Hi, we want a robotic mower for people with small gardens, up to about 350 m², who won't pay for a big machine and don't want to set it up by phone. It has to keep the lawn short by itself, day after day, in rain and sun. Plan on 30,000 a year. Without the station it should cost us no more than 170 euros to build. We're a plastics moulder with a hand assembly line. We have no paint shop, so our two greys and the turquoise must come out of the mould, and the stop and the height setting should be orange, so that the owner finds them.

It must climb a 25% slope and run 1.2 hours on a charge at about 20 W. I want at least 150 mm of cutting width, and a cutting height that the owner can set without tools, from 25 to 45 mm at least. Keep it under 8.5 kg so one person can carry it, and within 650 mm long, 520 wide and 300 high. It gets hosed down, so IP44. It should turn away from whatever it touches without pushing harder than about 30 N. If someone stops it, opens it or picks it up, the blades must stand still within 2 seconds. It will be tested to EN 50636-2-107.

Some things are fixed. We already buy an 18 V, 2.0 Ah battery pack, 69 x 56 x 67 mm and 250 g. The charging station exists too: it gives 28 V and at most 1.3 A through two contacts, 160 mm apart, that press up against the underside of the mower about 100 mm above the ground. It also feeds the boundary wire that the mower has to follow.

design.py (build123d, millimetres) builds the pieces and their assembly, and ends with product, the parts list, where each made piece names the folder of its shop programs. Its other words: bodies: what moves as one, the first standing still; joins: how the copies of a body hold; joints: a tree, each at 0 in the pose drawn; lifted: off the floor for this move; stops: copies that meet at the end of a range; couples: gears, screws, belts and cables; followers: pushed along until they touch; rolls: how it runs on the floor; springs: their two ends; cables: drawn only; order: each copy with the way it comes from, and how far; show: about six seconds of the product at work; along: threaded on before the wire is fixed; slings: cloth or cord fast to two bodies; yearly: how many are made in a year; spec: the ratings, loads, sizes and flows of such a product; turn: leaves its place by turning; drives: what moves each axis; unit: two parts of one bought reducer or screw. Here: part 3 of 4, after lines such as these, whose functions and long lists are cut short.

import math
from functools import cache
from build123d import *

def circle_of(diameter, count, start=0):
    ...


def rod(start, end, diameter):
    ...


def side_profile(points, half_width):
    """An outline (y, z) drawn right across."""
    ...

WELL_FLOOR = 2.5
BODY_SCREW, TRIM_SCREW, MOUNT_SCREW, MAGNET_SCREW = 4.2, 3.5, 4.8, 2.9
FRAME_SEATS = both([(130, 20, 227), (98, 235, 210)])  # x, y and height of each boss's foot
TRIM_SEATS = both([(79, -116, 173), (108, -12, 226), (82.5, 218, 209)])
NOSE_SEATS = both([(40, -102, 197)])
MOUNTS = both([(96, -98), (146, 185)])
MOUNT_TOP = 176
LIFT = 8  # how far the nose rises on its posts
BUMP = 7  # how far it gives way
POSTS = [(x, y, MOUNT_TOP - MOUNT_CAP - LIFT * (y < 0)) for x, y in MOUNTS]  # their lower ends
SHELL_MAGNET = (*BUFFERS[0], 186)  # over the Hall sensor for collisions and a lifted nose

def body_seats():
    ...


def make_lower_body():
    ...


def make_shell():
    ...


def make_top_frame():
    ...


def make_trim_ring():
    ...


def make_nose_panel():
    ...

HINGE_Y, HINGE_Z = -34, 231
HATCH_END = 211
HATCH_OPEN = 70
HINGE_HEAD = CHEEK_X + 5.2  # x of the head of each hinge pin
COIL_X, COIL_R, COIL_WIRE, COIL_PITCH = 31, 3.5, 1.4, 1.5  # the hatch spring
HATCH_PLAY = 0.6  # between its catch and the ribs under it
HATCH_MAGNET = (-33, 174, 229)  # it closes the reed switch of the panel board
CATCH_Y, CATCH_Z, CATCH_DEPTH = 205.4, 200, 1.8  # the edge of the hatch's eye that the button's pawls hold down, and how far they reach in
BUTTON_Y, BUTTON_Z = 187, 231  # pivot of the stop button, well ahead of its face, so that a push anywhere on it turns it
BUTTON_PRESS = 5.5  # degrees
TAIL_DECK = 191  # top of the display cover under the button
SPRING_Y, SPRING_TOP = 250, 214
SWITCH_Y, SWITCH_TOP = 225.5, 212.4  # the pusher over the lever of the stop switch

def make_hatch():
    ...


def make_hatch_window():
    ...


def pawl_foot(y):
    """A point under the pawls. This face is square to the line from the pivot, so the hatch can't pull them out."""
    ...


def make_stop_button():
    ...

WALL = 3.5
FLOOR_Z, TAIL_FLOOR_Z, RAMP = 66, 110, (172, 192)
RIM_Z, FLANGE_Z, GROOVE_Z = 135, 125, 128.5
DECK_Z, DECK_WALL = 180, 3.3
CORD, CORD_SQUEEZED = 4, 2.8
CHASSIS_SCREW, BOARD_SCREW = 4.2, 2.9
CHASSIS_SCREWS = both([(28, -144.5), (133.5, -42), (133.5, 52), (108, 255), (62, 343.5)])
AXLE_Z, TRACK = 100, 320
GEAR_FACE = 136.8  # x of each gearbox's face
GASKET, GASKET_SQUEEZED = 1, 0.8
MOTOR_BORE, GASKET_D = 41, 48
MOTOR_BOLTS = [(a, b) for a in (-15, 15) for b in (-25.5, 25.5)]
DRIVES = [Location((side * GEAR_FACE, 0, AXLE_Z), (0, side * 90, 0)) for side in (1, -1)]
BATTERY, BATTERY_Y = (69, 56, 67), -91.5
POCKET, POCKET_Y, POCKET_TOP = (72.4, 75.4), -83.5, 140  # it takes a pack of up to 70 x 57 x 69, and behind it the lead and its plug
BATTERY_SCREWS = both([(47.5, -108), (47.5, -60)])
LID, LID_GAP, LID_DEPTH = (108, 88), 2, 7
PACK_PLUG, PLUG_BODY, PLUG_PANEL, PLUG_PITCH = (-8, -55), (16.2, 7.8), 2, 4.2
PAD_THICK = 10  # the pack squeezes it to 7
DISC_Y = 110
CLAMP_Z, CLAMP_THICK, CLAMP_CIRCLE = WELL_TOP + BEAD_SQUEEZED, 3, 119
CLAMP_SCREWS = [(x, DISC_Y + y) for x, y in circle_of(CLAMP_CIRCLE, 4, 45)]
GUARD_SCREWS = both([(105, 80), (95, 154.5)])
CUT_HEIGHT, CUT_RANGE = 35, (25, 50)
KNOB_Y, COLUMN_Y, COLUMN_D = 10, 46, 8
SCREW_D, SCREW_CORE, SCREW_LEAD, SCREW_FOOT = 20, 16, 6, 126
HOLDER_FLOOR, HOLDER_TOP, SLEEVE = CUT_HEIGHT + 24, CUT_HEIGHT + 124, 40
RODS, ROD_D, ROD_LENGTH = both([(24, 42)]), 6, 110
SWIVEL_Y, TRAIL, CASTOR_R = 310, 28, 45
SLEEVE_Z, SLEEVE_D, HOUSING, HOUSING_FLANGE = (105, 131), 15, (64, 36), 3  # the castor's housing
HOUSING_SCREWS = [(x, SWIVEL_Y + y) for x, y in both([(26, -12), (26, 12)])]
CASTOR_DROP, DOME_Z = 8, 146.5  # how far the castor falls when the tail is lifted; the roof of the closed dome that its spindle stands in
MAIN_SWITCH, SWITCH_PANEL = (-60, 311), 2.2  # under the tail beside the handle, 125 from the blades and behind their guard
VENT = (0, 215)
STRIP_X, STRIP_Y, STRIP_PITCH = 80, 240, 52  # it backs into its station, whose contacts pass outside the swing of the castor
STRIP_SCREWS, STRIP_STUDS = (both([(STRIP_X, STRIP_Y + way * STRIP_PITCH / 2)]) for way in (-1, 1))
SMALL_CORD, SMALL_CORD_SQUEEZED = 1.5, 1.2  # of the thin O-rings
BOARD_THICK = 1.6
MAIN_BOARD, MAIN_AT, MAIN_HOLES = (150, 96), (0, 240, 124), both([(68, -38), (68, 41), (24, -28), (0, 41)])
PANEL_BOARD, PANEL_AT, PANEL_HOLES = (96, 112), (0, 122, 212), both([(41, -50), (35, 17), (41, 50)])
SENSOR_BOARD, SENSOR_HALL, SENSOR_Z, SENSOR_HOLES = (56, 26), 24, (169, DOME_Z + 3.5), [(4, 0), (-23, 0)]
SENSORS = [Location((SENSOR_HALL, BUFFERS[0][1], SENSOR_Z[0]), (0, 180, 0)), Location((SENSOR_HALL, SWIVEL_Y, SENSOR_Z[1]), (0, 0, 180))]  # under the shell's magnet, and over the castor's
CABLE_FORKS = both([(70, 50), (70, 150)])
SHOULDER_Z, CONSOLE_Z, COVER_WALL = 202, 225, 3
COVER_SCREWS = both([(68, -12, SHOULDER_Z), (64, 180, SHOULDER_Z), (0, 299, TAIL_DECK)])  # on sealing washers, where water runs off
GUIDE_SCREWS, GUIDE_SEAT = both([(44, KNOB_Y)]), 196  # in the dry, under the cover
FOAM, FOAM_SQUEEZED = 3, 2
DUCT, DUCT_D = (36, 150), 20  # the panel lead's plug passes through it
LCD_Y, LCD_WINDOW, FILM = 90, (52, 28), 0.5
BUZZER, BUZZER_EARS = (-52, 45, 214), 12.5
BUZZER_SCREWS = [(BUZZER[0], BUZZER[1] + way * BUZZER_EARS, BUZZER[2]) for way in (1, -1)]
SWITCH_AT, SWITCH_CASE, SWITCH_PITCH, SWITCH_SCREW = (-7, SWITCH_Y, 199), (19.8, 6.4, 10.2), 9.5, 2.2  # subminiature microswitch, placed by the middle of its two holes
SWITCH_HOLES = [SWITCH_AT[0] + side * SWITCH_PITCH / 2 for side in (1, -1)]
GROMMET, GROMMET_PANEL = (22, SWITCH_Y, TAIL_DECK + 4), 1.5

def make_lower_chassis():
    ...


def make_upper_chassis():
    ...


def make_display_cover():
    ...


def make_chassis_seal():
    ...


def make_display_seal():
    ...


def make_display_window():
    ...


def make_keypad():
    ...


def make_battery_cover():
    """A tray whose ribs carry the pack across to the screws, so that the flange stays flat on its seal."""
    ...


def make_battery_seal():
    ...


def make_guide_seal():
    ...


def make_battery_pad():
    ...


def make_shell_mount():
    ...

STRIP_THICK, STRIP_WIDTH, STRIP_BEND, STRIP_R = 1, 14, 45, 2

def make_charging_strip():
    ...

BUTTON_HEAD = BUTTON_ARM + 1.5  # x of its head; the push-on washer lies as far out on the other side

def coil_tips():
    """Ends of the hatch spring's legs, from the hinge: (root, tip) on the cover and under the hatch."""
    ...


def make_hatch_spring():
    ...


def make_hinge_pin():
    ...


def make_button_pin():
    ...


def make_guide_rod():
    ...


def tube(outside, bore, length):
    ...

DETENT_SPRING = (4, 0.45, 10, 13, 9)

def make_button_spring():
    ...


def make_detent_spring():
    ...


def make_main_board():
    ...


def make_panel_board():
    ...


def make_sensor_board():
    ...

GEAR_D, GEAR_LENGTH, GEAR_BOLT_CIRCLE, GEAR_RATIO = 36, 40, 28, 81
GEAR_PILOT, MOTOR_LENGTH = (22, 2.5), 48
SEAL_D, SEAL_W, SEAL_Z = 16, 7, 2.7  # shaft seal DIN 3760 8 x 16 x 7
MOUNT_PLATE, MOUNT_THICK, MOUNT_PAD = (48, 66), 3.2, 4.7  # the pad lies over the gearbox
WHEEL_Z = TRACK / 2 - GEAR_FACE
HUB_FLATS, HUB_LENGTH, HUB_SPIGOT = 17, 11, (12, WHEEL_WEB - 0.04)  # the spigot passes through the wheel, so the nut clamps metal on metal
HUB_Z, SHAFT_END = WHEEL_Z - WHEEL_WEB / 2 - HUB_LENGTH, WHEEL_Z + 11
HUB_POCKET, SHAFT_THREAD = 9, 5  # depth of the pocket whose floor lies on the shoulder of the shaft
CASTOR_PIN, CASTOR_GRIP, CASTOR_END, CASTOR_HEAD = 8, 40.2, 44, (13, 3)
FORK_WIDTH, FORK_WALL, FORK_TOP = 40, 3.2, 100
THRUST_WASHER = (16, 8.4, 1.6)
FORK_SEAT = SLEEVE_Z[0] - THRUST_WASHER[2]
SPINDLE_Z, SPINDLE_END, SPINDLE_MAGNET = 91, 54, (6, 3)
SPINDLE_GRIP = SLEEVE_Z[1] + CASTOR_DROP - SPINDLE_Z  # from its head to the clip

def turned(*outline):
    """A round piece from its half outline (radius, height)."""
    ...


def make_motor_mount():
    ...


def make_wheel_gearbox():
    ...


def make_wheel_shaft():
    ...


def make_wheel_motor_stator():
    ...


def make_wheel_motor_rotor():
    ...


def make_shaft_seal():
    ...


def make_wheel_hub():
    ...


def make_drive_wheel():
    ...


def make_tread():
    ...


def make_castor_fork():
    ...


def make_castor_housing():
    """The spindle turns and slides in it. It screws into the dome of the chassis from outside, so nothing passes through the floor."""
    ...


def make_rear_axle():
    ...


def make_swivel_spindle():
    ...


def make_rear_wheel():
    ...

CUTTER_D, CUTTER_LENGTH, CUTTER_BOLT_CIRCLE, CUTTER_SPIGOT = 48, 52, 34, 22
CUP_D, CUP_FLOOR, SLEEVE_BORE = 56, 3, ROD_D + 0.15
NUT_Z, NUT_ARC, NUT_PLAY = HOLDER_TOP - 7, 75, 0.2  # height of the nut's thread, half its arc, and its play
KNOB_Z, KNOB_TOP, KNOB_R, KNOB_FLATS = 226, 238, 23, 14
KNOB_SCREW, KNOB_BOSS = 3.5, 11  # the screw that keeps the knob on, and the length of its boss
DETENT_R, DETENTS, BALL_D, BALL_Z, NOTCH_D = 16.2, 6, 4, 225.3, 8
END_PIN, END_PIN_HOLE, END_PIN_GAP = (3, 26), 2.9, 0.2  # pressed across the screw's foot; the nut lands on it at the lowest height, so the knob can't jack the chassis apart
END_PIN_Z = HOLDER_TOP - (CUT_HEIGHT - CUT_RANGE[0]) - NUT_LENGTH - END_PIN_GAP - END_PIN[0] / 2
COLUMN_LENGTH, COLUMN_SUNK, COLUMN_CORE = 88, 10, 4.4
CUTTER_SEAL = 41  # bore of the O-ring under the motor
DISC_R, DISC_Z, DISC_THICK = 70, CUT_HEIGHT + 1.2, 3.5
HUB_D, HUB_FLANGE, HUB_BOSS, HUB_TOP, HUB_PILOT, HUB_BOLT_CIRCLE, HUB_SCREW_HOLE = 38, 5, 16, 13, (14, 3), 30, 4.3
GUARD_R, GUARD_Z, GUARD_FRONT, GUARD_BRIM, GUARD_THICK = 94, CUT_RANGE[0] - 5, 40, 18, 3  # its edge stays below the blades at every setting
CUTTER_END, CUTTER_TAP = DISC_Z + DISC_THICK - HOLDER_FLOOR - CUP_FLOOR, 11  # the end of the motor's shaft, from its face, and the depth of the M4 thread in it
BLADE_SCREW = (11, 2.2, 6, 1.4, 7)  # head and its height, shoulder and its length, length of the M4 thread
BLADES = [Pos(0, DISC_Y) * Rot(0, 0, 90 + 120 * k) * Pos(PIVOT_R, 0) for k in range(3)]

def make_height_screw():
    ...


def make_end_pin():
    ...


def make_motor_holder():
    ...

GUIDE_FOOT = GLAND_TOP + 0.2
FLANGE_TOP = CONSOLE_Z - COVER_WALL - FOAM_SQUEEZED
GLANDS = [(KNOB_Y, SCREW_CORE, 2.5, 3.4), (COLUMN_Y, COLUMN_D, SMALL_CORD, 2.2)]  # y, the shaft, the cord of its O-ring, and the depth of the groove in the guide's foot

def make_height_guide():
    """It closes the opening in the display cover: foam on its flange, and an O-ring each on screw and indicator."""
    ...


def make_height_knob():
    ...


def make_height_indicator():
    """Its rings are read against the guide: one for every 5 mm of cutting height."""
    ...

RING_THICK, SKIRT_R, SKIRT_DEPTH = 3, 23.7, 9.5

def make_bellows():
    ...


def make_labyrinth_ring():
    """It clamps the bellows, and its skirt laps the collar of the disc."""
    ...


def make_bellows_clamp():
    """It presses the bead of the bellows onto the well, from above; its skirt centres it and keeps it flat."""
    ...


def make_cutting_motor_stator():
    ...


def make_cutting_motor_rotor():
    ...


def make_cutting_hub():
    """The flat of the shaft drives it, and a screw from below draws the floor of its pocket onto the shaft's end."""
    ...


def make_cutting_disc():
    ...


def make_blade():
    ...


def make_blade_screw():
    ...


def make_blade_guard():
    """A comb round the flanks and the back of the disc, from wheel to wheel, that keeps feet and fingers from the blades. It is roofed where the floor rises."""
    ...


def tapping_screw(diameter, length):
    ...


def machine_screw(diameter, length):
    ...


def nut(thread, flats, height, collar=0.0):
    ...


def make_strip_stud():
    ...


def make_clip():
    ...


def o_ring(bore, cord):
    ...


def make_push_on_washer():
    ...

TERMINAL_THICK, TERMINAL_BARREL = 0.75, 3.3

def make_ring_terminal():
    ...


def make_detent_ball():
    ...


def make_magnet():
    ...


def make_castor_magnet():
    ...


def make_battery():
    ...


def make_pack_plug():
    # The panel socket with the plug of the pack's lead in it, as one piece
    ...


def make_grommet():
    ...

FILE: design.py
def make_vent():
    return turned((0, -3.5), (5.5, -3.5), (6.5, -2.5), (6.5, -GASKET_SQUEEZED), (4, -GASKET_SQUEEZED), (4, WALL), (4.4, WALL), (3.6, WALL + 2.5), (2.5, WALL + 2.5), (2.5, -1), (0, -1))


def make_vent_gasket():
    return tube(13, 8, GASKET)


def make_main_switch():
    """A rocker switch under its silicone boot."""
    with BuildPart() as switch:
        add(turned((0, -7), (7, -6.5), (12, -4), (13, -GASKET_SQUEEZED), (9.9, -GASKET_SQUEEZED), (9.9, 14), (0, 14)))
        add([side_profile([(side * 9, SWITCH_PANEL), (side * 10.6, SWITCH_PANEL), (side * 9, 10)], 2) for side in (1, -1)])  # snap wings
        with Locations((0, -3.5, 18), (0, 3.5, 18)):
            Box(4.8, 0.8, 8)
    return switch.part


def make_switch_gasket():
    return tube(26, 19.8, GASKET)


LEVER_HINGE, LEVER_LENGTH, LEVER_SLOPE, LEVER_SWING = (-8.6, 0, 7.6), 16, 20, 17.5  # it switches 1.2 to 2.2 mm down at its tip, and may go 4.8; the button presses it 3.6


def make_stop_switch():
    with BuildPart() as case:
        with Locations((0, 0, SWITCH_CASE[2] / 2 - 2.9)):
            Box(*SWITCH_CASE)
        chamfer(case.edges().filter_by(Axis.Y), 0.4)
        add([rod((x, -4, 0), (x, 4, 0), 2.35) for x in (SWITCH_PITCH / 2, -SWITCH_PITCH / 2)], mode=Mode.SUBTRACT)
        add(rod(Vector(LEVER_HINGE) - (0, 1.9, 0), Vector(LEVER_HINGE) + (0, 1.9, 0), 1.3), mode=Mode.SUBTRACT)
    return case.part


def make_stop_lever():
    with BuildPart() as lever, Locations(Location(LEVER_HINGE, (0, -LEVER_SLOPE, 0))):
        Cylinder(0.6, 3.6, rotation=(90, 0, 0))
        Box(LEVER_LENGTH, 3.6, 0.3, align=(Align.MIN, Align.CENTER, Align.CENTER))
    return lever.part


def make_buzzer():
    with BuildPart() as buzzer:
        with BuildSketch(Plane.XY.offset(-1.5)):
            SlotCenterToCenter(2 * BUZZER_EARS, 7)
            with Locations((BUZZER_EARS, 0), (-BUZZER_EARS, 0)):
                Circle(1.6, mode=Mode.SUBTRACT)
        extrude(amount=1.5)
        add(turned((0, -1.5), (8.5, -1.5), (8.5, 7), (1, 7), (1, 5), (0, 5)))
    return buzzer.part


def make_display():
    with BuildPart() as lcd:
        Box(LCD_WINDOW[0] + 8, LCD_WINDOW[1] + 8, 7.4, align=(Align.CENTER, Align.CENTER, Align.MIN))
        with Locations((0, 0, 7.4)):
            Box(*LCD_WINDOW, 1, mode=Mode.SUBTRACT)
    return lcd.part


# Latching connectors by their pitch: width, height of the socket, height with its plug
CONNECTOR = {2.0: (4.5, 6, 8), 2.5: (5.8, 7, 9.8), 3.96: (8.5, 9.4, 16.5)}
# Each lead has its own pitch or count of ways: ways, pitch, place on its board
BATTERY_PLUG, CHARGE_PLUG = (3, 3.96, (-50, 40)), (3, 2.5, (-22, 41))
LEFT_PLUG, RIGHT_PLUG, CUTTER_PLUG = (8, 2.5, (44, -40)), (9, 2.5, (-44, -40)), (8, 3.96, (0, -40))
PANEL_PLUG, FRONT_PLUG, REAR_PLUG = (7, 2.0, (50, 41)), (5, 2.0, (62, -13)), (6, 2.0, (20, 41))
PANEL_SOCKET, STOP_SOCKET, BUZZER_SOCKET, SENSOR_SOCKET = (7, 2.0, (37, 28)), (2, 2.0, (-37, 36)), (3, 2.0, (-39, -36)), (5, 2.0, (-10, 8))


@cache
def connector(ways, pitch):
    """A board socket with its plug in it."""
    (width, socket, height), length = CONNECTOR[pitch], (ways + 1) * pitch
    with BuildPart() as pair:
        Box(length, width, socket, align=(Align.CENTER, Align.CENTER, Align.MIN))
        Box(length - 1.2, width - 1.4, height, align=(Align.CENTER, Align.CENTER, Align.MIN))
        with Locations((0, -width / 2 + 0.3, socket - 1)):
            Box(pitch, 1.4, 4)  # key and latch
        with Locations((0, 0, height)), GridLocations(pitch, 1, ways, 1):
            Box(pitch * 0.6, pitch * 0.8, 2, mode=Mode.SUBTRACT)
    return pair.part


def plugged(board, plug, under=False):
    """Where a connector stands on its board."""
    return board * (Location((*plug[2], 0), (180, 0, 0)) if under else Location((*plug[2], BOARD_THICK)))


def lead(board, plug, under=False, beyond=0):
    """Where a lead leaves its plug."""
    return [round(v, 1) for v in (plugged(board, plug, under) * Pos(0, 0, CONNECTOR[plug[1]][2] + beyond)).position]


MAIN, PANEL = Location(MAIN_AT), Location(PANEL_AT)
FLIP, ACROSS = (180, 0, 0), (0, 90, 0)
MOTOR_Z = HOLDER_FLOOR + CUP_FLOOR
CASTOR_AXLE = (0, SWIVEL_Y + TRAIL, CASTOR_R)
LARGE_WASHER, WHEEL_WASHER, NYLON_WASHER, COVER_WASHER = (15, 5.3, 1), (20, 5.3, 1.2), (7, 3.2, 0.5), (9, 4.3, 0.8)
WHEEL_WASHER_Z = HUB_Z + HUB_LENGTH + HUB_SPIGOT[1]
MAGNET_SEATS = [SHELL_MAGNET, HATCH_MAGNET]
GEARBOX_SEATS = [drive * Pos(*bolt, MOUNT_PAD) for drive in DRIVES for bolt in circle_of(GEAR_BOLT_CIRCLE, 4, 45)]
STRIP_NUT, TERMINAL_Z = (4, 7, 3.2), TAIL_FLOOR_Z + WALL + 3.2

if __name__ == "__main__":
    assembly = Compound(children=[
        Location() * make_lower_chassis(),  # Lower chassis-1
        Location() * make_upper_chassis(),  # Upper chassis-1
        Location((0, 0, GROOVE_Z + CORD_SQUEEZED / 2)) * make_chassis_seal(),  # Chassis seal-1
        *[Location((x, y, RIM_Z + 3)) * tapping_screw(CHASSIS_SCREW, 16) for x, y in CHASSIS_SCREWS],  # Chassis screw
        Location() * make_shell(),  # Shell-1
        Location() * make_lower_body(),  # Lower body-1
        Location() * make_top_frame(),  # Top frame-1
        Location() * make_trim_ring(),  # Trim ring-1
        Location() * make_nose_panel(),  # Nose panel-1
        *[Location((x, y, z - WELL_FLOOR), FLIP) * tapping_screw(BODY_SCREW, 13) for x, y, z in body_seats()],  # Body screw
        *[Location((x, y, z - WELL_FLOOR), FLIP) * tapping_screw(TRIM_SCREW, 13) for x, y, z in FRAME_SEATS + TRIM_SEATS + NOSE_SEATS],  # Trim screw
        *[Location(seat) * make_magnet() for seat in MAGNET_SEATS],  # Magnet
        *[Location(seat, FLIP) * tube(*NYLON_WASHER) for seat in MAGNET_SEATS],  # Magnet washer
        *[Location((x, y, z - NYLON_WASHER[2]), FLIP) * tapping_screw(MAGNET_SCREW, 13) for x, y, z in MAGNET_SEATS],  # Magnet screw
        *[Location((x, y, RIM_Z)) * make_shell_mount() for x, y in MOUNTS],  # Shell mount
        *[Location(end, FLIP) * tube(*LARGE_WASHER) for end in POSTS],  # Mount washer
        *[Location((x, y, z - LARGE_WASHER[2]), FLIP) * tapping_screw(MOUNT_SCREW, 19) for x, y, z in POSTS],  # Shell screw
        Location() * make_display_cover(),  # Display cover-1
        Location((0, 0, DECK_Z + CORD_SQUEEZED / 2)) * make_display_seal(),  # Display seal-1
        *[Location(seat) * tube(*COVER_WASHER) for seat in COVER_SCREWS],  # Display washer
        *[Location((x, y, z + COVER_WASHER[2])) * tapping_screw(CHASSIS_SCREW, 13) for x, y, z in COVER_SCREWS],  # Display screw
        Location((0, LCD_Y, CONSOLE_Z - FILM)) * make_display_window(),  # Display window-1
        Location() * make_keypad(),  # Keypad-1
        PANEL * make_panel_board(),  # Panel board-1
        Location((0, LCD_Y, PANEL_AT[2] + BOARD_THICK)) * make_display(),  # Display-1
        *[PANEL * Location((x, y, 0), FLIP) * tapping_screw(BOARD_SCREW, 9.5) for x, y in PANEL_HOLES],  # Panel screw
        Location(BUZZER, (0, 0, 90)) * make_buzzer(),  # Buzzer-1
        Location(BUZZER) * Pos(0, 0, 7) * tube(16, 6, 1.5),  # Buzzer gasket-1
        *[Location((x, y, z - 1.5), FLIP) * tapping_screw(BOARD_SCREW, 9.5) for x, y, z in BUZZER_SCREWS],  # Buzzer screw
        Location() * make_hatch(),  # Hatch-1
        Location() * make_hatch_window(),  # Hatch window-1
        *[Location((side * HINGE_HEAD, HINGE_Y, HINGE_Z), (0, side * 90, 0)) * make_hinge_pin() for side in (1, -1)],  # Hinge pin
        Location((COIL_X, HINGE_Y, HINGE_Z)) * make_hatch_spring(),  # Hatch spring-1
        Location() * make_stop_button(),  # Stop button-1
        Location((BUTTON_HEAD, BUTTON_Y, BUTTON_Z), ACROSS) * make_button_pin(),  # Button pin-1
        Location((-BUTTON_HEAD, BUTTON_Y, BUTTON_Z), (0, -90, 0)) * make_push_on_washer(),  # Push-on washer-1
        Location((0, SPRING_Y, TAIL_DECK)) * make_button_spring(),  # Button spring-1
        Location(SWITCH_AT) * make_stop_switch(),  # Stop switch-1
        Location(SWITCH_AT) * make_stop_lever(),  # Stop lever-1
        *[Location((x, SWITCH_Y + SWITCH_CASE[1] / 2, SWITCH_AT[2]), (-90, 0, 0)) * tapping_screw(SWITCH_SCREW, 13) for x in SWITCH_HOLES],  # Switch screw
        Location(GROMMET) * make_grommet(),  # Grommet-1
        *[drive * make_motor_mount() for drive in DRIVES],  # Motor mount
        *[drive * Pos(0, 0, -(FOAM + FOAM_SQUEEZED) / 2) * tube(GASKET_D, MOTOR_BORE, FOAM) for drive in DRIVES],  # Motor gasket
        *[drive * Pos(*bolt, MOUNT_THICK) * tapping_screw(CHASSIS_SCREW, 16) for drive in DRIVES for bolt in MOTOR_BOLTS],  # Mount screw
        *[drive * make_wheel_gearbox() for drive in DRIVES],  # Wheel gearbox
        *[drive * make_wheel_motor_stator() for drive in DRIVES],  # Wheel motor stator
        *[drive * make_wheel_motor_rotor() for drive in DRIVES],  # Wheel motor rotor
        *[drive * make_wheel_shaft() for drive in DRIVES],  # Wheel shaft
        *[seat * tube(*NYLON_WASHER) for seat in GEARBOX_SEATS],  # Sealing washer
        *[seat * Pos(0, 0, NYLON_WASHER[2]) * machine_screw(3, 10) for seat in GEARBOX_SEATS],  # Gearbox screw
        *[drive * Pos(0, 0, SEAL_Z) * make_shaft_seal() for drive in DRIVES],  # Shaft seal
        *[drive * Pos(0, 0, HUB_Z) * make_wheel_hub() for drive in DRIVES],  # Wheel hub
        *[drive * Pos(0, 0, WHEEL_Z) * make_drive_wheel() for drive in DRIVES],  # Drive wheel
        *[drive * Pos(0, 0, WHEEL_Z) * make_tread() for drive in DRIVES],  # Tread
        *[drive * Pos(0, 0, WHEEL_WASHER_Z) * tube(*WHEEL_WASHER) for drive in DRIVES],  # Wheel washer
        *[drive * Pos(0, 0, WHEEL_WASHER_Z + WHEEL_WASHER[2]) * nut(SHAFT_THREAD, 8, 4.7, 1.5) for drive in DRIVES],  # Wheel nut
        Location() * make_castor_fork(),  # Castor fork-1
        Location((0, SWIVEL_Y, SPINDLE_Z)) * make_swivel_spindle(),  # Swivel spindle-1
        Location((0, SWIVEL_Y, SPINDLE_Z + SPINDLE_END - SPINDLE_MAGNET[1])) * make_castor_magnet(),  # Castor magnet-1
        Location((-FORK_WIDTH / 2, *CASTOR_AXLE[1:]), ACROSS) * make_rear_axle(),  # Rear axle-1
        Location(CASTOR_AXLE, ACROSS) * make_rear_wheel(),  # Rear wheel-1
        Location((0, SWIVEL_Y, SPINDLE_Z + SPINDLE_GRIP)) * make_clip(),  # Clip-1
        Location((CASTOR_GRIP - FORK_WIDTH / 2, *CASTOR_AXLE[1:]), ACROSS) * make_clip(),  # Clip-2
        Location((0, SWIVEL_Y, FORK_SEAT)) * tube(*THRUST_WASHER),  # Thrust washer-1
        Location() * make_castor_housing(),  # Castor housing-1
        *[Location((x, y, TAIL_FLOOR_Z - HOUSING_FLANGE), FLIP) * tapping_screw(CHASSIS_SCREW, 13) for x, y in HOUSING_SCREWS],  # Housing screw
        Location() * make_motor_holder(),  # Motor holder-1
        *[Location((x, y, FLOOR_Z + WALL + ROD_LENGTH / 2)) * make_guide_rod() for x, y in RODS],  # Guide rod
        Location((0, KNOB_Y, 0)) * make_height_screw(),  # Height screw-1
        Location((-END_PIN[1] / 2, KNOB_Y, END_PIN_Z), ACROSS) * make_end_pin(),  # End pin-1

        Location((0, KNOB_Y, GUIDE_FOOT + 1.6)) * o_ring(*GLANDS[0][1:3]),  # Knob O-ring-1
        Location((0, COLUMN_Y, GUIDE_FOOT + 1.2)) * o_ring(*GLANDS[1][1:3]),  # Indicator O-ring-1
        Location((0, 0, FLANGE_TOP)) * make_guide_seal(),  # Guide seal-1
        Location() * make_height_guide(),  # Height guide-1
        *[Location((x, y, GUIDE_SEAT + 2.5)) * tapping_screw(CHASSIS_SCREW, 13) for x, y in GUIDE_SCREWS],  # Guide screw
        Location((0, KNOB_Y, KNOB_Z)) * make_height_knob(),  # Height knob-1
        Location((0, KNOB_Y, KNOB_TOP)) * tapping_screw(KNOB_SCREW, 13),  # Knob screw-1
        Location((0, KNOB_Y - DETENT_R, BALL_Z)) * make_detent_ball(),  # Detent ball-1
        Location((0, KNOB_Y - DETENT_R, BALL_Z - BALL_D / 2 - DETENT_SPRING[2])) * make_detent_spring(),  # Detent spring-1
        Location((0, COLUMN_Y, HOLDER_TOP - COLUMN_SUNK)) * make_height_indicator(),  # Height indicator-1
        Location((0, DISC_Y, 0)) * make_bellows(),  # Bellows-1
        Location((0, DISC_Y, CLAMP_Z)) * make_bellows_clamp(),  # Bellows clamp-1
        *[Location((x, y, CLAMP_Z + CLAMP_THICK)) * tapping_screw(CHASSIS_SCREW, 13) for x, y in CLAMP_SCREWS],  # Clamp screw
        Location((0, DISC_Y, HOLDER_FLOOR)) * make_labyrinth_ring(),  # Labyrinth ring-1
        Location((0, DISC_Y, MOTOR_Z - SMALL_CORD_SQUEEZED / 2)) * o_ring(CUTTER_SEAL, SMALL_CORD),  # Motor O-ring-1
        Location((0, DISC_Y, MOTOR_Z)) * make_cutting_motor_stator(),  # Cutting motor stator-1
        Location((0, DISC_Y, MOTOR_Z)) * make_cutting_motor_rotor(),  # Cutting motor rotor-1
        *[Location((x, DISC_Y + y, HOLDER_FLOOR - RING_THICK), FLIP) * machine_screw(4, 12) for x, y in circle_of(CUTTER_BOLT_CIRCLE, 4, 45)],  # Motor screw
        Location((0, DISC_Y, DISC_Z + DISC_THICK)) * make_cutting_hub(),  # Cutting hub-1
        Location((0, DISC_Y, DISC_Z + DISC_THICK - HUB_PILOT[1]), FLIP) * machine_screw(4, 12),  # Hub screw-1
        Location((0, DISC_Y, DISC_Z)) * make_cutting_disc(),  # Cutting disc-1
        *[Location((x, DISC_Y + y, DISC_Z), FLIP) * machine_screw(4, 8) for x, y in circle_of(HUB_BOLT_CIRCLE, 3, 60)],  # Disc screw
        *[pivot * Location((0, 0, DISC_Z), FLIP) * turned((2, 0), (2.5, 0), (2.5, -8), (2, -8)) for pivot in BLADES],  # Insert
        *[pivot * Pos(0, 0, CUT_HEIGHT) * make_blade() for pivot in BLADES],  # Blade
        *[pivot * Pos(0, 0, DISC_Z) * make_blade_screw() for pivot in BLADES],  # Blade screw
        Location() * make_blade_guard(),  # Blade guard-1
        *[Location((x, y, FLOOR_Z - GUARD_THICK), FLIP) * tapping_screw(CHASSIS_SCREW, 13) for x, y in GUARD_SCREWS],  # Guard screw
        Location((0, BATTERY_Y, FLOOR_Z)) * make_battery(),  # Battery-1
        Location((0, BATTERY_Y, POCKET_TOP - PAD_THICK)) * make_battery_pad(),  # Battery pad-1
        Location() * make_battery_cover(),  # Battery cover-1
        Location((0, POCKET_Y, FLOOR_Z - LID_GAP)) * make_battery_seal(),  # Battery seal-1
        *[Location((x, y, FLOOR_Z - LID_GAP - 3), FLIP) * tapping_screw(CHASSIS_SCREW, 16) for x, y in BATTERY_SCREWS],  # Battery screw
        Location((*PACK_PLUG, POCKET_TOP)) * make_pack_plug(),  # Pack plug-1
        Location((*MAIN_SWITCH, TAIL_FLOOR_Z)) * make_main_switch(),  # Main switch-1
        Location((*MAIN_SWITCH, TAIL_FLOOR_Z - (GASKET + GASKET_SQUEEZED) / 2)) * make_switch_gasket(),  # Switch gasket-1
        Location((*VENT, TAIL_FLOOR_Z)) * make_vent(),  # Vent-1
        Location((*VENT, TAIL_FLOOR_Z - (GASKET + GASKET_SQUEEZED) / 2)) * make_vent_gasket(),  # Vent gasket-1
        *[Location((x, STRIP_Y, TAIL_FLOOR_Z)) * make_charging_strip() for x in (STRIP_X, -STRIP_X)],  # Charging strip
        *[Location((x, y, TAIL_FLOOR_Z - STRIP_THICK), FLIP) * tapping_screw(CHASSIS_SCREW, 9.5) for x, y in STRIP_SCREWS],  # Strip screw
        *[Location((x, y, TAIL_FLOOR_Z - STRIP_THICK)) * make_strip_stud() for x, y in STRIP_STUDS],  # Strip stud
        *[Location((x, y, TAIL_FLOOR_Z + SMALL_CORD_SQUEEZED / 2)) * o_ring(4, SMALL_CORD) for x, y in STRIP_STUDS],  # Strip O-ring
        *[Location((x, y, TAIL_FLOOR_Z + WALL)) * nut(*STRIP_NUT) for x, y in STRIP_STUDS],  # Strip nut
        *[Location((x, y, TERMINAL_Z), (0, 0, -90)) * make_ring_terminal() for x, y in STRIP_STUDS],  # Ring terminal
        *[Location((x, y, TERMINAL_Z + TERMINAL_THICK)) * nut(*STRIP_NUT, 1.8) for x, y in STRIP_STUDS],  # Terminal nut
        MAIN * make_main_board(),  # Main board-1
        *[MAIN * Pos(x, y, BOARD_THICK) * tapping_screw(BOARD_SCREW, 9.5) for x, y in MAIN_HOLES],  # Main board screw
        *[place * make_sensor_board() for place in SENSORS],  # Sensor board
        *[place * Pos(x, y, BOARD_THICK) * tapping_screw(BOARD_SCREW, 9.5) for place in SENSORS for x, y in SENSOR_HOLES],  # Sensor screw
        plugged(MAIN, BATTERY_PLUG) * connector(*BATTERY_PLUG[:2]),  # Battery connector-1
        plugged(MAIN, CHARGE_PLUG) * connector(*CHARGE_PLUG[:2]),  # Charge connector-1
        plugged(MAIN, LEFT_PLUG) * connector(*LEFT_PLUG[:2]),  # Left motor connector-1
        plugged(MAIN, RIGHT_PLUG) * connector(*RIGHT_PLUG[:2]),  # Right motor connector-1
        plugged(MAIN, CUTTER_PLUG) * connector(*CUTTER_PLUG[:2]),  # Cutting motor connector-1
        plugged(MAIN, REAR_PLUG) * connector(*REAR_PLUG[:2]),  # Rear sensor connector-1
        *[place * connector(*PANEL_PLUG[:2]) for place in (plugged(MAIN, PANEL_PLUG), plugged(PANEL, PANEL_SOCKET, True))],  # Panel connector
        plugged(PANEL, STOP_SOCKET, True) * connector(*STOP_SOCKET[:2]),  # Two-way connector-1
        plugged(PANEL, BUZZER_SOCKET, True) * connector(*BUZZER_SOCKET[:2]),  # Buzzer connector-1
        *[place * connector(*FRONT_PLUG[:2]) for place in (plugged(MAIN, FRONT_PLUG), *(plugged(board, SENSOR_SOCKET) for board in SENSORS))],  # Sensor connector
    ])


def copies(name, last, first=1):
    return [f"{name}-{k}" for k in range(first, last + 1)]


def made(name, material, finish, **more):
    return {name: {"folder": name.lower().replace(" ", "_"), "material": material, "finish": finish, **more}}


def bought(name, unit, material, finish, grams, **more):
    return {name: {"bought": unit, "material": material, "finish": finish, "grams": grams, **more}}


def standard(size, *names):
    return {name: {"bought": size} for name in names}


def thread(male, diameter, pitch, start, end):
    return {"male": male, "d": diameter, "pitch": pitch, "from": start, "to": end}


def put(names, way, travel, **more):
    return {"put": names if isinstance(names, list) else [names], "from": way, "travel": travel, **more}


def hinge(name, on, moves, place, axis, **more):
    return {"name": name, "type": "hinge", "on": on, "moves": moves, "at": list(place), "axis": axis, **more}


def slide(name, on, moves, place, limits, **more):
    return {"name": name, "type": "slide", "on": on, "moves": moves, "at": list(place), "axis": ABOVE, "range": limits, **more}


def cable(diameter, finish, *points):
    """A lead through (body, place, direction); a point without a body lies on the chassis."""
    return {"d": diameter, "finish": finish, "through": [list(p) if len(p) == 3 else ["chassis", *p] for p in points]}


def pack_lead(pin, z):
    """The way of one wire from the pack's plug to the tail, through the cable forks at height z."""
    x, aside = PACK_PLUG[0] + pin * PLUG_PITCH, 3 * pin
    return [([x, PACK_PLUG[1], POCKET_TOP + 11], ABOVE), ([-23 + aside, -40 + aside, 163], [-1, 1, 0]), ([-60 + aside, 6, 134], [-1, 4, -2.5]),
            *[([-FORK_X, y, z], BEHIND) for y in FORK_Y], ([-74 + aside, 178, 136 + aside], [0, 1, 1]), ([-76 + aside, 225, 157], BEHIND)]


def battery_pin(pin):
    x, y, z = lead(MAIN, BATTERY_PLUG)
    return [x + pin * BATTERY_PLUG[1], y, z]


def drive_steps(k, way):
    """Building in the gearmotor on one side."""
    return [{"group": f"drive {k}", "steps": [
        {"put": [f"Motor mount-{k}"]},
        put([f"Wheel gearbox-{k}", f"Wheel motor stator-{k}", f"Wheel motor rotor-{k}", f"Wheel shaft-{k}"], [-way[0], 0, 0], 55),
        put(copies("Sealing washer", 4 * k, 4 * k - 3), way, 20), put(copies("Gearbox screw", 4 * k, 4 * k - 3), way, 20), put(f"Shaft seal-{k}", way, 45), put(f"Motor gasket-{k}", [-way[0], 0, 0], 105)]},
        put(f"@drive {k}", way, 135), put(copies("Mount screw", 4 * k, 4 * k - 3), way, 30)]


def wheel_steps(k, way):
    return [put(f"Wheel hub-{k}", way, 35),
            {"group": f"wheel {k}", "steps": [{"put": [f"Drive wheel-{k}"]}, {"put": [f"Tread-{k}"], "in_place": "poured"}]},  # the tread is injected round the wheel
            put(f"@wheel {k}", way, 40), put(f"Wheel washer-{k}", way, 20), put(f"Wheel nut-{k}", way, 20)]


ABOVE, BELOW, LEFT, RIGHT, AHEAD, BEHIND = [0, 0, 1], [0, 0, -1], [1, 0, 0], [-1, 0, 0], [0, -1, 0], [0, 1, 0]
SIDES = [(1, "left", LEFT), (2, "right", RIGHT)]
GEARMOTOR = "brushless planetary gearbox motor 36 mm, 18 V 10 W, 81:1, 33 rpm, 2.2 N m, Hall sensors"
CUTTER = "brushless motor 48 mm, 18 V 25 W, 2900 rpm, 0.08 N m, Hall sensors, sealed ball bearings"
STOP_SWITCH = "sealed subminiature long-overtravel microswitch IP67 with lever, 2 A, normally closed, with leads"
DARK, BLACK, GREY, TURQUOISE, ORANGE = "#45474e plastic", "#2b2c30 plastic", "#a09ea8 plastic", "#00b4e6 plastic", "#f4623a plastic"
MAIN_CONNECTORS = ["Battery connector-1", "Charge connector-1", "Left motor connector-1", "Right motor connector-1", "Cutting motor connector-1", "Rear sensor connector-1",
                   "Panel connector-1", "Sensor connector-1"]
PANEL_CONNECTORS = ["Panel connector-2", "Two-way connector-1", "Buzzer connector-1"]
TRAVEL = [height - CUT_HEIGHT for height in CUT_RANGE]
NOSE_LIFT = round(math.degrees(LIFT / (MOUNTS[2][1] - MOUNTS[0][1])), 1)
HATCH_SHUT = -round(math.degrees(HATCH_PLAY / (HATCH_END - HINGE_Y)), 2)
LEVER_AT = [round(v, 1) for v in Vector(SWITCH_AT) + Vector(LEVER_HINGE)]
FORK_X, FORK_Y = CABLE_FORKS[0][0], [y for x, y in CABLE_FORKS if x > 0]
MOTOR_END = round(GEAR_FACE - GEAR_LENGTH - MOTOR_LENGTH - 8.5, 1)
OFF_PAWLS = [0, CATCH_DEPTH + 0.1, round(pawl_foot(CATCH_Y + CATCH_DEPTH)[1] - CATCH_Z, 1)]  # the hatch goes down this far behind its place, and then onto the pawls
COIL_ENDS = [[round(v, 1) for v in tip + Vector(COIL_X, HINGE_Y, HINGE_Z)] for _, tip in coil_tips()]

product = {
    "name": "Robotic lawn mower",
    "yearly": 30000,
    "pieces": {
        **made("Shell", "PP", GREY), **made("Lower body", "PP", DARK), **made("Top frame", "ASA", DARK), **made("Trim ring", "ASA", TURQUOISE), **made("Nose panel", "ASA", DARK),
        **made("Hatch", "ASA", DARK), **made("Hatch window", "PC", "smoked clear"), **made("Stop button", "ASA", ORANGE),
        **made("Display cover", "ASA", BLACK), **made("Display window", "PET", "clear"), **made("Keypad", "silicone", "light grey rubber"),
        **made("Lower chassis", "ASA", BLACK), **made("Upper chassis", "ASA", BLACK), **made("Battery cover", "ASA", BLACK),
        **made("Battery seal", "foam", "black foam"), **made("Battery pad", "foam", "black foam"), **made("Guide seal", "foam", "black foam"), **made("Shell mount", "rubber EPDM", "black rubber"),
        **made("Hinge pin", "stainless steel 304", "stainless steel"), **made("Button pin", "stainless steel 304", "stainless steel"), **made("Guide rod", "stainless steel 304", "stainless steel"),
        **made("Hatch spring", "stainless spring steel 301", "stainless steel"), **made("Button spring", "stainless steel 304", "stainless steel"),
        **made("Detent spring", "stainless steel 304", "stainless steel"), **made("Charging strip", "phosphor bronze", "nickel"),
        **made("Motor mount", "PA6-GF30", BLACK), **made("Wheel hub", "sintered stainless steel", "stainless steel"),
        **made("Drive wheel", "PP", DARK), **made("Tread", "TPE", "black rubber"), **made("Castor fork", "PA6-GF30", BLACK), **made("Rear wheel", "PP", DARK),
        **made("Swivel spindle", "stainless steel 304", "stainless steel"), **made("Rear axle", "stainless steel 304", "stainless steel"), **made("Castor housing", "acetal (POM)", BLACK),
        **made("Motor holder", "PA6-GF30", BLACK), **made("Height screw", "acetal (POM)", "white plastic"), **made("Height guide", "acetal (POM)", BLACK),
        **made("Height knob", "ASA", ORANGE), **made("Height indicator", "ASA", ORANGE), **made("Bellows", "rubber EPDM", "black rubber"),
        **made("Bellows clamp", "PA6-GF30", BLACK), **made("Blade guard", "PP", BLACK),
        **made("Labyrinth ring", "PA6-GF30", BLACK), **made("Cutting hub", "sintered stainless steel", "stainless steel"), **made("Cutting disc", "PA6-GF30", BLACK), **made("Blade", "spring steel", "steel"),
        **made("Blade screw", "cold-heading steel C10C", "zinc steel", threads=[thread(True, 4, 0.7, [0, 0, 0.7], [0, 0, BLADE_SCREW[4]])]),
        **made("Main board", "FR4", "green"), **made("Panel board", "FR4", "green"), **made("Sensor board", "FR4", "green"),
        # The gearmotors and the cutting motor are ordered with these shaft ends.
        **bought("Wheel gearbox", GEARMOTOR, "steel", "steel", 190, threads=[thread(False, 3, 0.5, [*bolt, 0], [*bolt, -7]) for bolt in circle_of(GEAR_BOLT_CIRCLE, 4, 45)]),
        **bought("Wheel motor stator", GEARMOTOR, "steel", "zinc steel", 190), **bought("Wheel motor rotor", GEARMOTOR, "steel", "steel", 65),
        **bought("Wheel shaft", GEARMOTOR, "steel C45", "steel", 55, threads=[thread(True, SHAFT_THREAD, 0.8, [0, 0, HUB_Z + HUB_LENGTH], [0, 0, SHAFT_END])]),
        **bought("Cutting motor stator", CUTTER, "steel", "zinc steel", 300, threads=[thread(False, 4, 0.7, [*bolt, 0], [*bolt, 7.5]) for bolt in circle_of(CUTTER_BOLT_CIRCLE, 4, 45)]),
        **bought("Cutting motor rotor", CUTTER, "steel", "steel", 130, threads=[thread(False, 4, 0.7, [0, 0, CUTTER_END], [0, 0, CUTTER_END + CUTTER_TAP])]),
        **bought("Battery", "lithium-ion battery pack 18 V 2.0 Ah, five 18650 cells, 69 x 56 x 67, protected: its own protection circuit and thermistor", "plastic", "blue plastic", 250),
        **bought("Pack plug", "Mini-Fit Jr panel socket with plug, 3 ways, 9 A", "PA6", "white plastic", 4),
        **bought("Display", "graphic LCD module 128 x 64, 3.3 V, SPI", "glass", "#7f8a76 plastic", 18),
        **bought("Buzzer", "waterproof piezo buzzer IP67, 17 mm, 3 to 24 V, 10 mA, with ears and leads", "plastic", "black plastic", 3),
        **bought("Buzzer gasket", "self-adhesive foam ring 6 x 16 x 1.5, EPDM", "foam", "black foam", 0.05), **bought("Motor gasket", "closed-cell foam ring 41 x 48 x 3, EPDM", "foam", "black foam", 0.3),
        **bought("Main switch", "round rocker switch with boot IP65, hole 20, on-off, 10 A 24 V", "plastic", "black rubber", 8),
        **bought("Switch gasket", "flat rubber washer 20 x 26 x 1, EPDM", "rubber", "black rubber", 0.3), **bought("Vent gasket", "flat rubber washer 8 x 13 x 1, EPDM", "rubber", "black rubber", 0.1),
        **bought("Stop switch", STOP_SWITCH, "pbt", "black plastic", 2), **bought("Stop lever", STOP_SWITCH, "stainless steel 304", "stainless steel", 0.2),
        **bought("Chassis seal", "foam rubber sealing cord 4 mm, EPDM", "foam", "grey foam", 8), **bought("Display seal", "foam rubber sealing cord 4 mm, EPDM", "foam", "grey foam", 6),
        **bought("Shaft seal", "rotary shaft seal 8 x 16 x 7, type A, nbr", "rubber", "black rubber", 2),
        **bought("Grommet", "rubber grommet for a 5 mm hole, 5 x 3, 1.5 mm panel", "rubber", "black rubber", 0.19),
        **bought("Vent", "snap-in membrane vent plug for an 8 mm hole, IP67", "plastic", "grey plastic", 0.6),
        **bought("Mount washer", "large washer ISO 7093 M5, stainless", "stainless steel 304", "stainless steel", 1.2),
        **bought("Wheel washer", "large washer M5, 20 x 1.2, stainless", "stainless steel 304", "stainless steel", 2.8),
        **bought("Push-on washer", "push-on washer for a 4 mm shaft, 11.5 x 1.4, stainless spring steel", "stainless spring steel 301", "stainless steel", 0.2),
        **bought("Magnet", "ring magnet 10 x 4 x 5, magnetised along, neodymium", "neodymium magnet", "nickel", 2.47),
        **bought("Ring terminal", "crimp ring terminal M4, red, 0.5-1.5 mm2", "copper, tinned", "tin", 0.64),
        **bought("Battery connector", "JST VH connector, 3 ways, 10 A", "PA6", "white plastic", 2.6), **bought("Charge connector", "JST XH connector, 3 ways, 3 A", "PA6", "white plastic", 0.8),
        **bought("Left motor connector", "JST XH connector, 8 ways, 3 A", "PA6", "white plastic", 1.8), **bought("Right motor connector", "JST XH connector, 9 ways, 3 A", "PA6", "white plastic", 2),
        **bought("Cutting motor connector", "JST VH connector, 8 ways, 10 A", "PA6", "white plastic", 6), **bought("Rear sensor connector", "JST PH connector, 6 ways, 2 A", "PA6", "white plastic", 0.8),
        **bought("Panel connector", "JST PH connector, 7 ways, 2 A", "PA6", "white plastic", 0.9), **bought("Two-way connector", "JST PH connector, 2 ways, 2 A", "PA6", "white plastic", 0.3),
        **bought("Sensor connector", "JST PH connector, 5 ways, 2 A", "PA6", "white plastic", 0.7), **bought("Buzzer connector", "JST PH connector, 3 ways, 2 A", "PA6", "white plastic", 0.4),
        # Of the standard screws, nuts and clips, those in the weather are stainless, and the metric screws have a locking and sealing patch
        **standard("TAPPING 4.2x16", "Chassis screw", "Mount screw", "Battery screw"), **standard("TAPPING 4.2x13", "Body screw", "Display screw", "Guide screw", "Housing screw", "Clamp screw", "Guard screw"),
        **standard("TAPPING 4.2x9.5", "Strip screw"), **standard("NYLON M4", "Display washer"), **standard("ISO7089 M8", "Thrust washer"), **standard("MAGNET 6x3", "Castor magnet"),
        **standard("TAPPING 3.5x13", "Trim screw", "Knob screw"), **standard("TAPPING 4.8x19", "Shell screw"), **standard("TAPPING 2.9x13", "Magnet screw"), **standard("TAPPING 2.2x13", "Switch screw"),
        **standard("TAPPING 2.9x9.5", "Panel screw", "Buzzer screw", "Main board screw", "Sensor screw"), **standard("NYLON M3", "Magnet washer", "Sealing washer"),
        **standard("ISO7045 M3x10", "Gearbox screw"), **standard("ISO7045 M4x8", "Disc screw"), **standard("ISO7045 M4x12", "Motor screw", "Hub screw"), **standard("STUD M4x15", "Strip stud"),
        **standard("ISO4032 M4", "Strip nut"), **standard("ISO10511 M4", "Terminal nut"), **standard("ISO7040 M5", "Wheel nut"),
        **standard("INSERT M4x8", "Insert"), **standard("DIN6799 7", "Clip"), **standard("BALL 4", "Detent ball"), **standard("ISO2338 3x26", "End pin"),
        **standard("ORING 16x2.5", "Knob O-ring"), **standard("ORING 8x1.5", "Indicator O-ring"), **standard("ORING 41x1.5", "Motor O-ring"), **standard("ORING 4x1.5", "Strip O-ring"),
    },
    "bodies": {
        "chassis": ["Lower chassis-1"],
        "shell": ["Shell-1", "Lower body-1", "Top frame-1", "Trim ring-1", "Nose panel-1", *copies("Body screw", 8), *copies("Trim screw", 12),
                  "Magnet-1", "Magnet washer-1", "Magnet screw-1", *copies("Mount washer", 4), *copies("Shell screw", 4)],
        "hatch": ["Hatch-1", "Hatch window-1", *copies("Hinge pin", 2), "Magnet-2", "Magnet washer-2", "Magnet screw-2"],
        "button": ["Stop button-1", "Button pin-1", "Push-on washer-1"],
        "lever": ["Stop lever-1"],
        **{f"{side} wheel": [f"{name}-{k}" for name in ("Wheel shaft", "Wheel hub", "Drive wheel", "Tread", "Wheel washer", "Wheel nut")] for k, side, _ in SIDES},
        **{f"{side} rotor": [f"Wheel motor rotor-{k}"] for k, side, _ in SIDES},
        "fork": ["Castor fork-1", "Swivel spindle-1", "Rear axle-1", *copies("Clip", 2), "Thrust washer-1", "Castor magnet-1"],
        "rear wheel": ["Rear wheel-1"],
        "knob": ["Height screw-1", "End pin-1", "Height knob-1", "Knob screw-1"],
        "ball": ["Detent ball-1"],
        "holder": ["Motor holder-1", "Height indicator-1", "Cutting motor stator-1", "Motor O-ring-1", *copies("Motor screw", 4), "Labyrinth ring-1"],
        "disc": ["Cutting motor rotor-1", "Cutting hub-1", "Hub screw-1", "Cutting disc-1", *copies("Disc screw", 3), *copies("Insert", 3), *copies("Blade screw", 3)],
        **{f"blade {k}": [f"Blade-{k}"] for k in (1, 2, 3)},
    },
    "joins": [
        *[[name, "Lower chassis-1", "snap"] for name in [*copies("Shell mount", 4), "Pack plug-1", "Main switch-1", "Vent-1"]], ["Grommet-1", "Display cover-1", "snap"],
        *[[f"Shaft seal-{k}", f"Motor mount-{k}", "press"] for k in (1, 2)], *[[name, "Hatch-1", "press"] for name in copies("Hinge pin", 2)],
        ["Push-on washer-1", "Button pin-1", "press"], ["End pin-1", "Height screw-1", "press"],
        ["Clip-1", "Swivel spindle-1", "snap"], ["Clip-2", "Rear axle-1", "snap"],
        *[[f"Tread-{k}", f"Drive wheel-{k}", "overmould"] for k in (1, 2)], ["Swivel spindle-1", "Castor fork-1", "press"],
        *[[f"Strip stud-{k}", f"Charging strip-{k}", "press"] for k in (1, 2)],  # the ribbed head clinches itself flush into the strip
        *[[name, "Cutting disc-1", "press"] for name in copies("Insert", 3)],  # knurled, and melted in
        ["Hatch window-1", "Hatch-1", "glue"], ["Display window-1", "Display cover-1", "glue"], ["Height indicator-1", "Motor holder-1", "glue"], ["Castor magnet-1", "Swivel spindle-1", "glue"],
        ["Battery pad-1", "Lower chassis-1", "glue"], ["Battery seal-1", "Battery cover-1", "glue"], ["Buzzer gasket-1", "Buzzer-1", "glue"],
        *[[name, "Main board-1", "solder"] for name in MAIN_CONNECTORS], *[[name, "Panel board-1", "solder"] for name in ("Display-1", *PANEL_CONNECTORS)],
        *[[f"Sensor connector-{k + 1}", f"Sensor board-{k}", "solder"] for k in (1, 2)],
    ],
    "joints": [
        *[hinge(f"{side} wheel", "chassis", f"{side} wheel", (way[0] * TRACK / 2, 0, AXLE_Z), LEFT) for _, side, way in SIDES],
        *[hinge(f"{side} rotor", "chassis", f"{side} rotor", (way[0] * (GEAR_FACE - GEAR_LENGTH), 0, AXLE_Z), LEFT) for _, side, way in SIDES],
        # When the tail is lifted the castor falls, and takes its magnet away from the rear Hall sensor
        {"name": "swivel", "type": "turn-slide", "on": "chassis", "moves": "fork", "at": [0, SWIVEL_Y, SLEEVE_Z[0]], "axis": ABOVE, "range": {"slide": [-CASTOR_DROP, 0]}, "lifted": True},
        hinge("rear wheel", "fork", "rear wheel", CASTOR_AXLE, LEFT),
        hinge("knob", "chassis", "knob", (0, KNOB_Y, KNOB_Z), ABOVE, range=[-360 * z / SCREW_LEAD for z in reversed(TRAVEL)], holds_by=["Knob O-ring-1", "Height screw-1"]),  # and by the detent ball
        slide("detent", "chassis", "ball", (0, KNOB_Y - DETENT_R, BALL_Z), [-1.5, 0]),
        slide("cutting height", "chassis", "holder", (0, RODS[0][1], HOLDER_TOP), TRAVEL),
        hinge("disc", "holder", "disc", (0, DISC_Y, DISC_Z), ABOVE),
        *[hinge(f"blade {k + 1}", "disc", f"blade {k + 1}", (pivot * Pos(0, 0, CUT_HEIGHT)).position, ABOVE, holds_by="load") for k, pivot in enumerate(BLADES)],
        hinge("stop", "chassis", "button", (0, BUTTON_Y, BUTTON_Z), RIGHT, range=[0, BUTTON_PRESS]),
        hinge("stop switch", "chassis", "lever", LEVER_AT, BEHIND, range=[0, LEVER_SWING]),
        hinge("hatch", "chassis", "hatch", (0, HINGE_Y, HINGE_Z), LEFT, range=[HATCH_SHUT, HATCH_OPEN], after={"stop": BUTTON_PRESS}),
        # On its four rubber mounts the shell also gives way sideways at the nose
        {"name": "float", "type": "turn-slide", "on": "chassis", "moves": "shell", "at": [0, MOUNTS[2][1], MOUNT_TOP], "axis": BEHIND, "about": RIGHT,
         "range": {"slide": [-BUMP, BUMP], "turn": [0, NOSE_LIFT]}},
    ],
    "stops": [
        {"joint": "cutting height", "at": TRAVEL[0], "between": ["Motor holder-1", "Lower chassis-1"]}, {"joint": "cutting height", "at": TRAVEL[1], "between": ["Motor holder-1", "Upper chassis-1"]},
        {"joint": "stop", "at": 0, "between": ["Stop button-1", "Display cover-1"]}, {"joint": "stop", "at": BUTTON_PRESS, "between": ["Stop button-1", "Display cover-1"]},
        {"joint": "hatch", "at": HATCH_SHUT, "between": ["Hatch-1", "Display cover-1"]}, {"joint": "hatch", "at": HATCH_OPEN, "between": ["Hatch-1", "Display cover-1"]},
        {"joint": "swivel.slide", "at": 0, "between": ["Thrust washer-1", "Castor housing-1"]}, {"joint": "swivel.slide", "at": -CASTOR_DROP, "between": ["Clip-1", "Castor housing-1"]},
        *[{"joint": "float.slide", "at": end, "between": ["Shell-1", "Upper chassis-1"]} for end in (-BUMP, BUMP)],
    ],
    "couples": [
        *[{"follows": f"{side} rotor", "drive": f"{side} wheel", "ratio": GEAR_RATIO, "between": [f"Wheel motor rotor-{k}", f"Wheel shaft-{k}"], "unit": True} for k, side, _ in SIDES],
        {"follows": "cutting height", "drive": "knob", "ratio": -SCREW_LEAD / 360, "between": ["Motor holder-1", "Height screw-1"]},
    ],
    "followers": [{"joint": "detent", "between": ["Detent ball-1", "Height knob-1"], "toward": 1}, {"joint": "stop switch", "between": ["Stop lever-1", "Stop button-1"], "toward": -1}],
    "springs": [
        {"copy": "Hatch spring-1", "from": ["chassis", COIL_ENDS[0]], "to": ["hatch", COIL_ENDS[1]]},
        {"copy": "Button spring-1", "from": ["chassis", [0, SPRING_Y, TAIL_DECK]], "to": ["button", [0, SPRING_Y, SPRING_TOP]]},
        {"copy": "Detent spring-1", "from": ["chassis", [0, KNOB_Y - DETENT_R, BALL_Z - BALL_D / 2 - DETENT_SPRING[2]]], "to": ["ball", [0, KNOB_Y - DETENT_R, BALL_Z - BALL_D / 2]]},
        *[{"copy": f"Shell mount-{k + 1}", "from": ["chassis", [x, y, RIM_Z]], "to": ["shell", [x, y, MOUNT_TOP]]} for k, (x, y) in enumerate(MOUNTS)],
    ],
    "slings": [["Bellows-1", "chassis", "holder"]],  # it folds and never comes taut
    "drives": [
        *[{"joint": f"{side} wheel", "by": [f"Wheel motor stator-{k}", f"Wheel motor rotor-{k}"], "rated": 2.2, "peak": 4.5, "speed": 200} for k, side, _ in SIDES],
        {"joint": "disc", "by": ["Cutting motor stator-1", "Cutting motor rotor-1"], "rated": 0.08, "peak": 0.12, "speed": 17400},
    ],
    "rolls": {"along": AHEAD, "wheels": [["left wheel", "Tread-1"], ["right wheel", "Tread-2"], ["rear wheel", "Rear wheel-1"]]},
    # Supply: the protected 18 V pack gives 1.1 A while mowing and 6 A at most, through its plug and the main switch to the main board and its 7 A fuse. A third wire brings its thermistor to the board.
    # The strips bring 28 V to the board's charge switch. The station limits the current to 1.3 A, the processor ends the charge at 21 V, and the pack's own circuit stands behind both.
    # The board's converter makes 3.3 V, 0.2 A, for the processors, the display, the buzzer and all Hall sensors. It is fed from the pack or from the strips, so the station wakes a flat mower.
    # A coin cell keeps the clock of the mowing timer going.
    # Each motor has its own three-phase driver on the motor rail, and one lead with three phases and five Hall wires. A shunt and the driver's comparator hold the cutter to 2.5 A and each wheel to 1.5 A.
    # The panel lead carries 3.3 V, the serial pair and the 18 V stop loop: the stop switch and the hatch's reed switch in series, both closed while it mows. The buzzer plugs into the panel board.
    # The loop feeds the coils of two relays, which drop within 20 ms when it opens or its lead breaks, whatever the processor does; the processor drops them too on a lift or tilt.
    # One cuts the motor rail. The other takes the cutter off its driver and shorts its phases (7 A for a moment, through 8 A contacts and a 10 A plug), which stops the disc in about 1.3 s.
    # Each sensor board has 3.3 V, the boundary wire's signal and the bus of its three-axis Hall sensor: in front for 2 mm of bump or a lifted nose, behind for the fall of the castor.
    # The front sensor lead and the panel lead lie in loops, so that they are plugged in before the upper chassis and the display cover go down.
    "cables": [
        cable(4.5, "black plastic", ([14, BATTERY_Y + BATTERY[1] / 2, 124], [0, 1, -1]), ([PACK_PLUG[0] + 28, PACK_PLUG[1], 98], BELOW), ([PACK_PLUG[0] + 14, PACK_PLUG[1], 82], RIGHT),
              ([*PACK_PLUG, 98], ABOVE), ([*PACK_PLUG, POCKET_TOP - 23], ABOVE)),
        cable(2.2, "red plastic", *pack_lead(-1, 105), ([-80, 284, 146], [1, 2, 0]), ([MAIN_SWITCH[0], MAIN_SWITCH[1] - 3.5, TAIL_FLOOR_Z + 22], BELOW)),
        cable(2.2, "red plastic", ([MAIN_SWITCH[0], MAIN_SWITCH[1] + 3.5, TAIL_FLOOR_Z + 22], ABOVE), ([-57, 298, 162], AHEAD), (battery_pin(-1), BELOW)),
        cable(2.2, "black plastic", *pack_lead(0, 107.5), ([-62, 266, 158], [1, 1, 0]), (battery_pin(0), BELOW)),
        cable(1.4, "white plastic", *pack_lead(1, 109.5), ([-58, 262, 160], [1, 1, 0]), (battery_pin(1), BELOW)),
        *[cable(5, "black plastic", ([way[0] * MOTOR_END, 0, AXLE_Z], [-way[0], 0, 0]), ([way[0] * 23, 14, AXLE_Z], [0, 1, 0]), ([way[0] * 45, 30, AXLE_Z], way), *[([way[0] * FORK_X, y, 101], BEHIND) for y in FORK_Y],
                ([way[0] * 56, 170, 138], ABOVE), (lead(MAIN, plug), BELOW)) for (_, _, way), plug in zip(SIDES, (LEFT_PLUG, RIGHT_PLUG))],
        cable(5, "black plastic", ("holder", [0, DISC_Y + 17, MOTOR_Z + CUTTER_LENGTH + 4.5], ABOVE), ("holder", [0, DISC_Y + 33, HOLDER_TOP - 13], BEHIND), ([14, 180, 160], [0, 1, 0.3]), (lead(MAIN, CUTTER_PLUG), BELOW)),
        cable(4, "grey plastic", (lead(PANEL, PANEL_SOCKET, True), BELOW), ([37, 130, 192], AHEAD), ([10, 95, 192], RIGHT), ([-22, 122, 192], BEHIND), ([8, DUCT[1], 193], LEFT),
              ([DUCT[0] + 4, DUCT[1], DECK_Z - 2], BELOW), ([DUCT[0] + 10, 205, 160], BEHIND), ([50, 258, 156], BEHIND), (lead(MAIN, PANEL_PLUG), BELOW)),
        cable(2, "red plastic", ([*BUZZER[:2], BUZZER[2] - 1.5], BELOW), ([-48, 65, 190], BEHIND), (lead(PANEL, BUZZER_SOCKET, True), ABOVE)),
        cable(3.2, "black plastic", ([SWITCH_AT[0] + SWITCH_CASE[0] / 2, SWITCH_Y, SWITCH_AT[2] + 5.5], LEFT), ([*GROMMET[:2], GROMMET[2] - 0.5], BELOW), ([GROMMET[0], SWITCH_Y - 11, DECK_Z + 4], AHEAD),
              ([-16, 188, DECK_Z + 4], [-1, -1, 0]), (lead(PANEL, STOP_SOCKET, True), ABOVE)),
        cable(3.2, "grey plastic", (lead(SENSORS[0], SENSOR_SOCKET), BELOW), ([44, -64, 149], [1, 1, 0]), ([104, 10, 142], BEHIND), ([78, 45, 142], RIGHT), ([52, 72, 142], BEHIND), ([78, 98, 142], LEFT),
              ([102, 128, 142], BEHIND), ([72, 204, 154], [-1, 2, 0]), (lead(MAIN, FRONT_PLUG), BELOW)),
        cable(3.2, "grey plastic", (lead(SENSORS[1], SENSOR_SOCKET), ABOVE), ([27, 291, 171], [-2, -3, 0]), ([*lead(MAIN, REAR_PLUG)[:2], 156], BELOW), (lead(MAIN, REAR_PLUG), BELOW)),
        *[cable(1.8, colour, ([x, y - 11, TERMINAL_Z + TERMINAL_BARREL / 2], AHEAD), ([x, y - 19, TERMINAL_Z + TERMINAL_BARREL / 2], AHEAD), ([x, y - 30, 131], ABOVE),
                ([x - side * 22, y - 26, 150], [-side, 0, 0]), ([CHARGE_PLUG[2][0] + 8 * side, y, 152], [-side, 2, 0]), ([CHARGE_PLUG[2][0] + 2.5 * side, *lead(MAIN, CHARGE_PLUG)[1:]], BELOW))
          for (x, y), side, colour in zip(STRIP_STUDS, (1, -1), ("red plastic", "black plastic"))],
    ],
    "order": [
        {"put": ["Lower chassis-1"]},
        put(["Switch gasket-1", "Vent gasket-1", *copies("Strip O-ring", 2)], BELOW, 60), put(["Main switch-1", "Vent-1"], BELOW, 70),
        *[step for k in (1, 2) for step in ({"group": f"strip {k}", "steps": [{"put": [f"Charging strip-{k}"]}, put(f"Strip stud-{k}", BELOW, 25)]}, put(f"@strip {k}", BELOW, 70))],
        put(copies("Strip screw", 2), BELOW, 65), put(copies("Strip nut", 2), ABOVE, 30), put(copies("Ring terminal", 2), ABOVE, 30), put(copies("Terminal nut", 2), ABOVE, 30),
        put(["Pack plug-1", *copies("Guide rod", 2)], ABOVE, 75),
        {"group": "castor", "steps": [
            {"put": ["Castor fork-1"]}, put("Swivel spindle-1", BELOW, 115), put("Castor magnet-1", ABOVE, 10), put("Rear wheel-1", BELOW, 60), put("Rear axle-1", RIGHT, 50), put("Clip-2", ABOVE, 70),
            put("Thrust washer-1", ABOVE, 50), put("Castor housing-1", ABOVE, 50), put("Clip-1", RIGHT, 25)]},
        put("@castor", BELOW, 85), put(copies("Housing screw", 4), BELOW, 16),
        *drive_steps(1, LEFT), *drive_steps(2, RIGHT),
        {"group": "cutter", "steps": [
            {"put": ["Motor holder-1"]}, put("Motor O-ring-1", ABOVE, 105), put(["Cutting motor stator-1", "Cutting motor rotor-1"], ABOVE, 125),
            put("Bellows clamp-1", BELOW, 70), put("Bellows-1", BELOW, 70), put("Labyrinth ring-1", BELOW, 25), put(copies("Motor screw", 4), BELOW, 25),
            put("Height indicator-1", ABOVE, 15), put("Height screw-1", ABOVE, 42, lead=SCREW_LEAD, at=[0, KNOB_Y, NUT_Z]), put("End pin-1", RIGHT, 30)]},
        put("@cutter", ABOVE, 145), put(copies("Clamp screw", 4), ABOVE, 60),
        {"group": "main board", "steps": [{"put": ["Main board-1"]}, put(MAIN_CONNECTORS, ABOVE, 10)]},
        put("@main board", ABOVE, 60), put(copies("Main board screw", len(MAIN_HOLES)), ABOVE, 25),
        put("Sensor board-2", ABOVE, 30), put("Sensor connector-3", ABOVE, 20), put(copies("Sensor screw", 4, 3), ABOVE, 20), put("Chassis seal-1", ABOVE, 115),
        {"group": "upper half", "steps": [{"put": ["Upper chassis-1"]}, put("Sensor board-1", BELOW, 45), put("Sensor connector-2", BELOW, 40), put(copies("Sensor screw", 2), BELOW, 50)]},
        put("@upper half", ABOVE, 115), put(copies("Chassis screw", 10), ABOVE, 25),
        put(["Knob O-ring-1", "Indicator O-ring-1"], ABOVE, 60), put("Height guide-1", ABOVE, 60), put("Guide seal-1", ABOVE, 25), put(copies("Guide screw", 2), ABOVE, 55),
        put("Detent spring-1", ABOVE, 30), put("Detent ball-1", ABOVE, 20), put("Height knob-1", ABOVE, 20), put("Knob screw-1", ABOVE, 20),
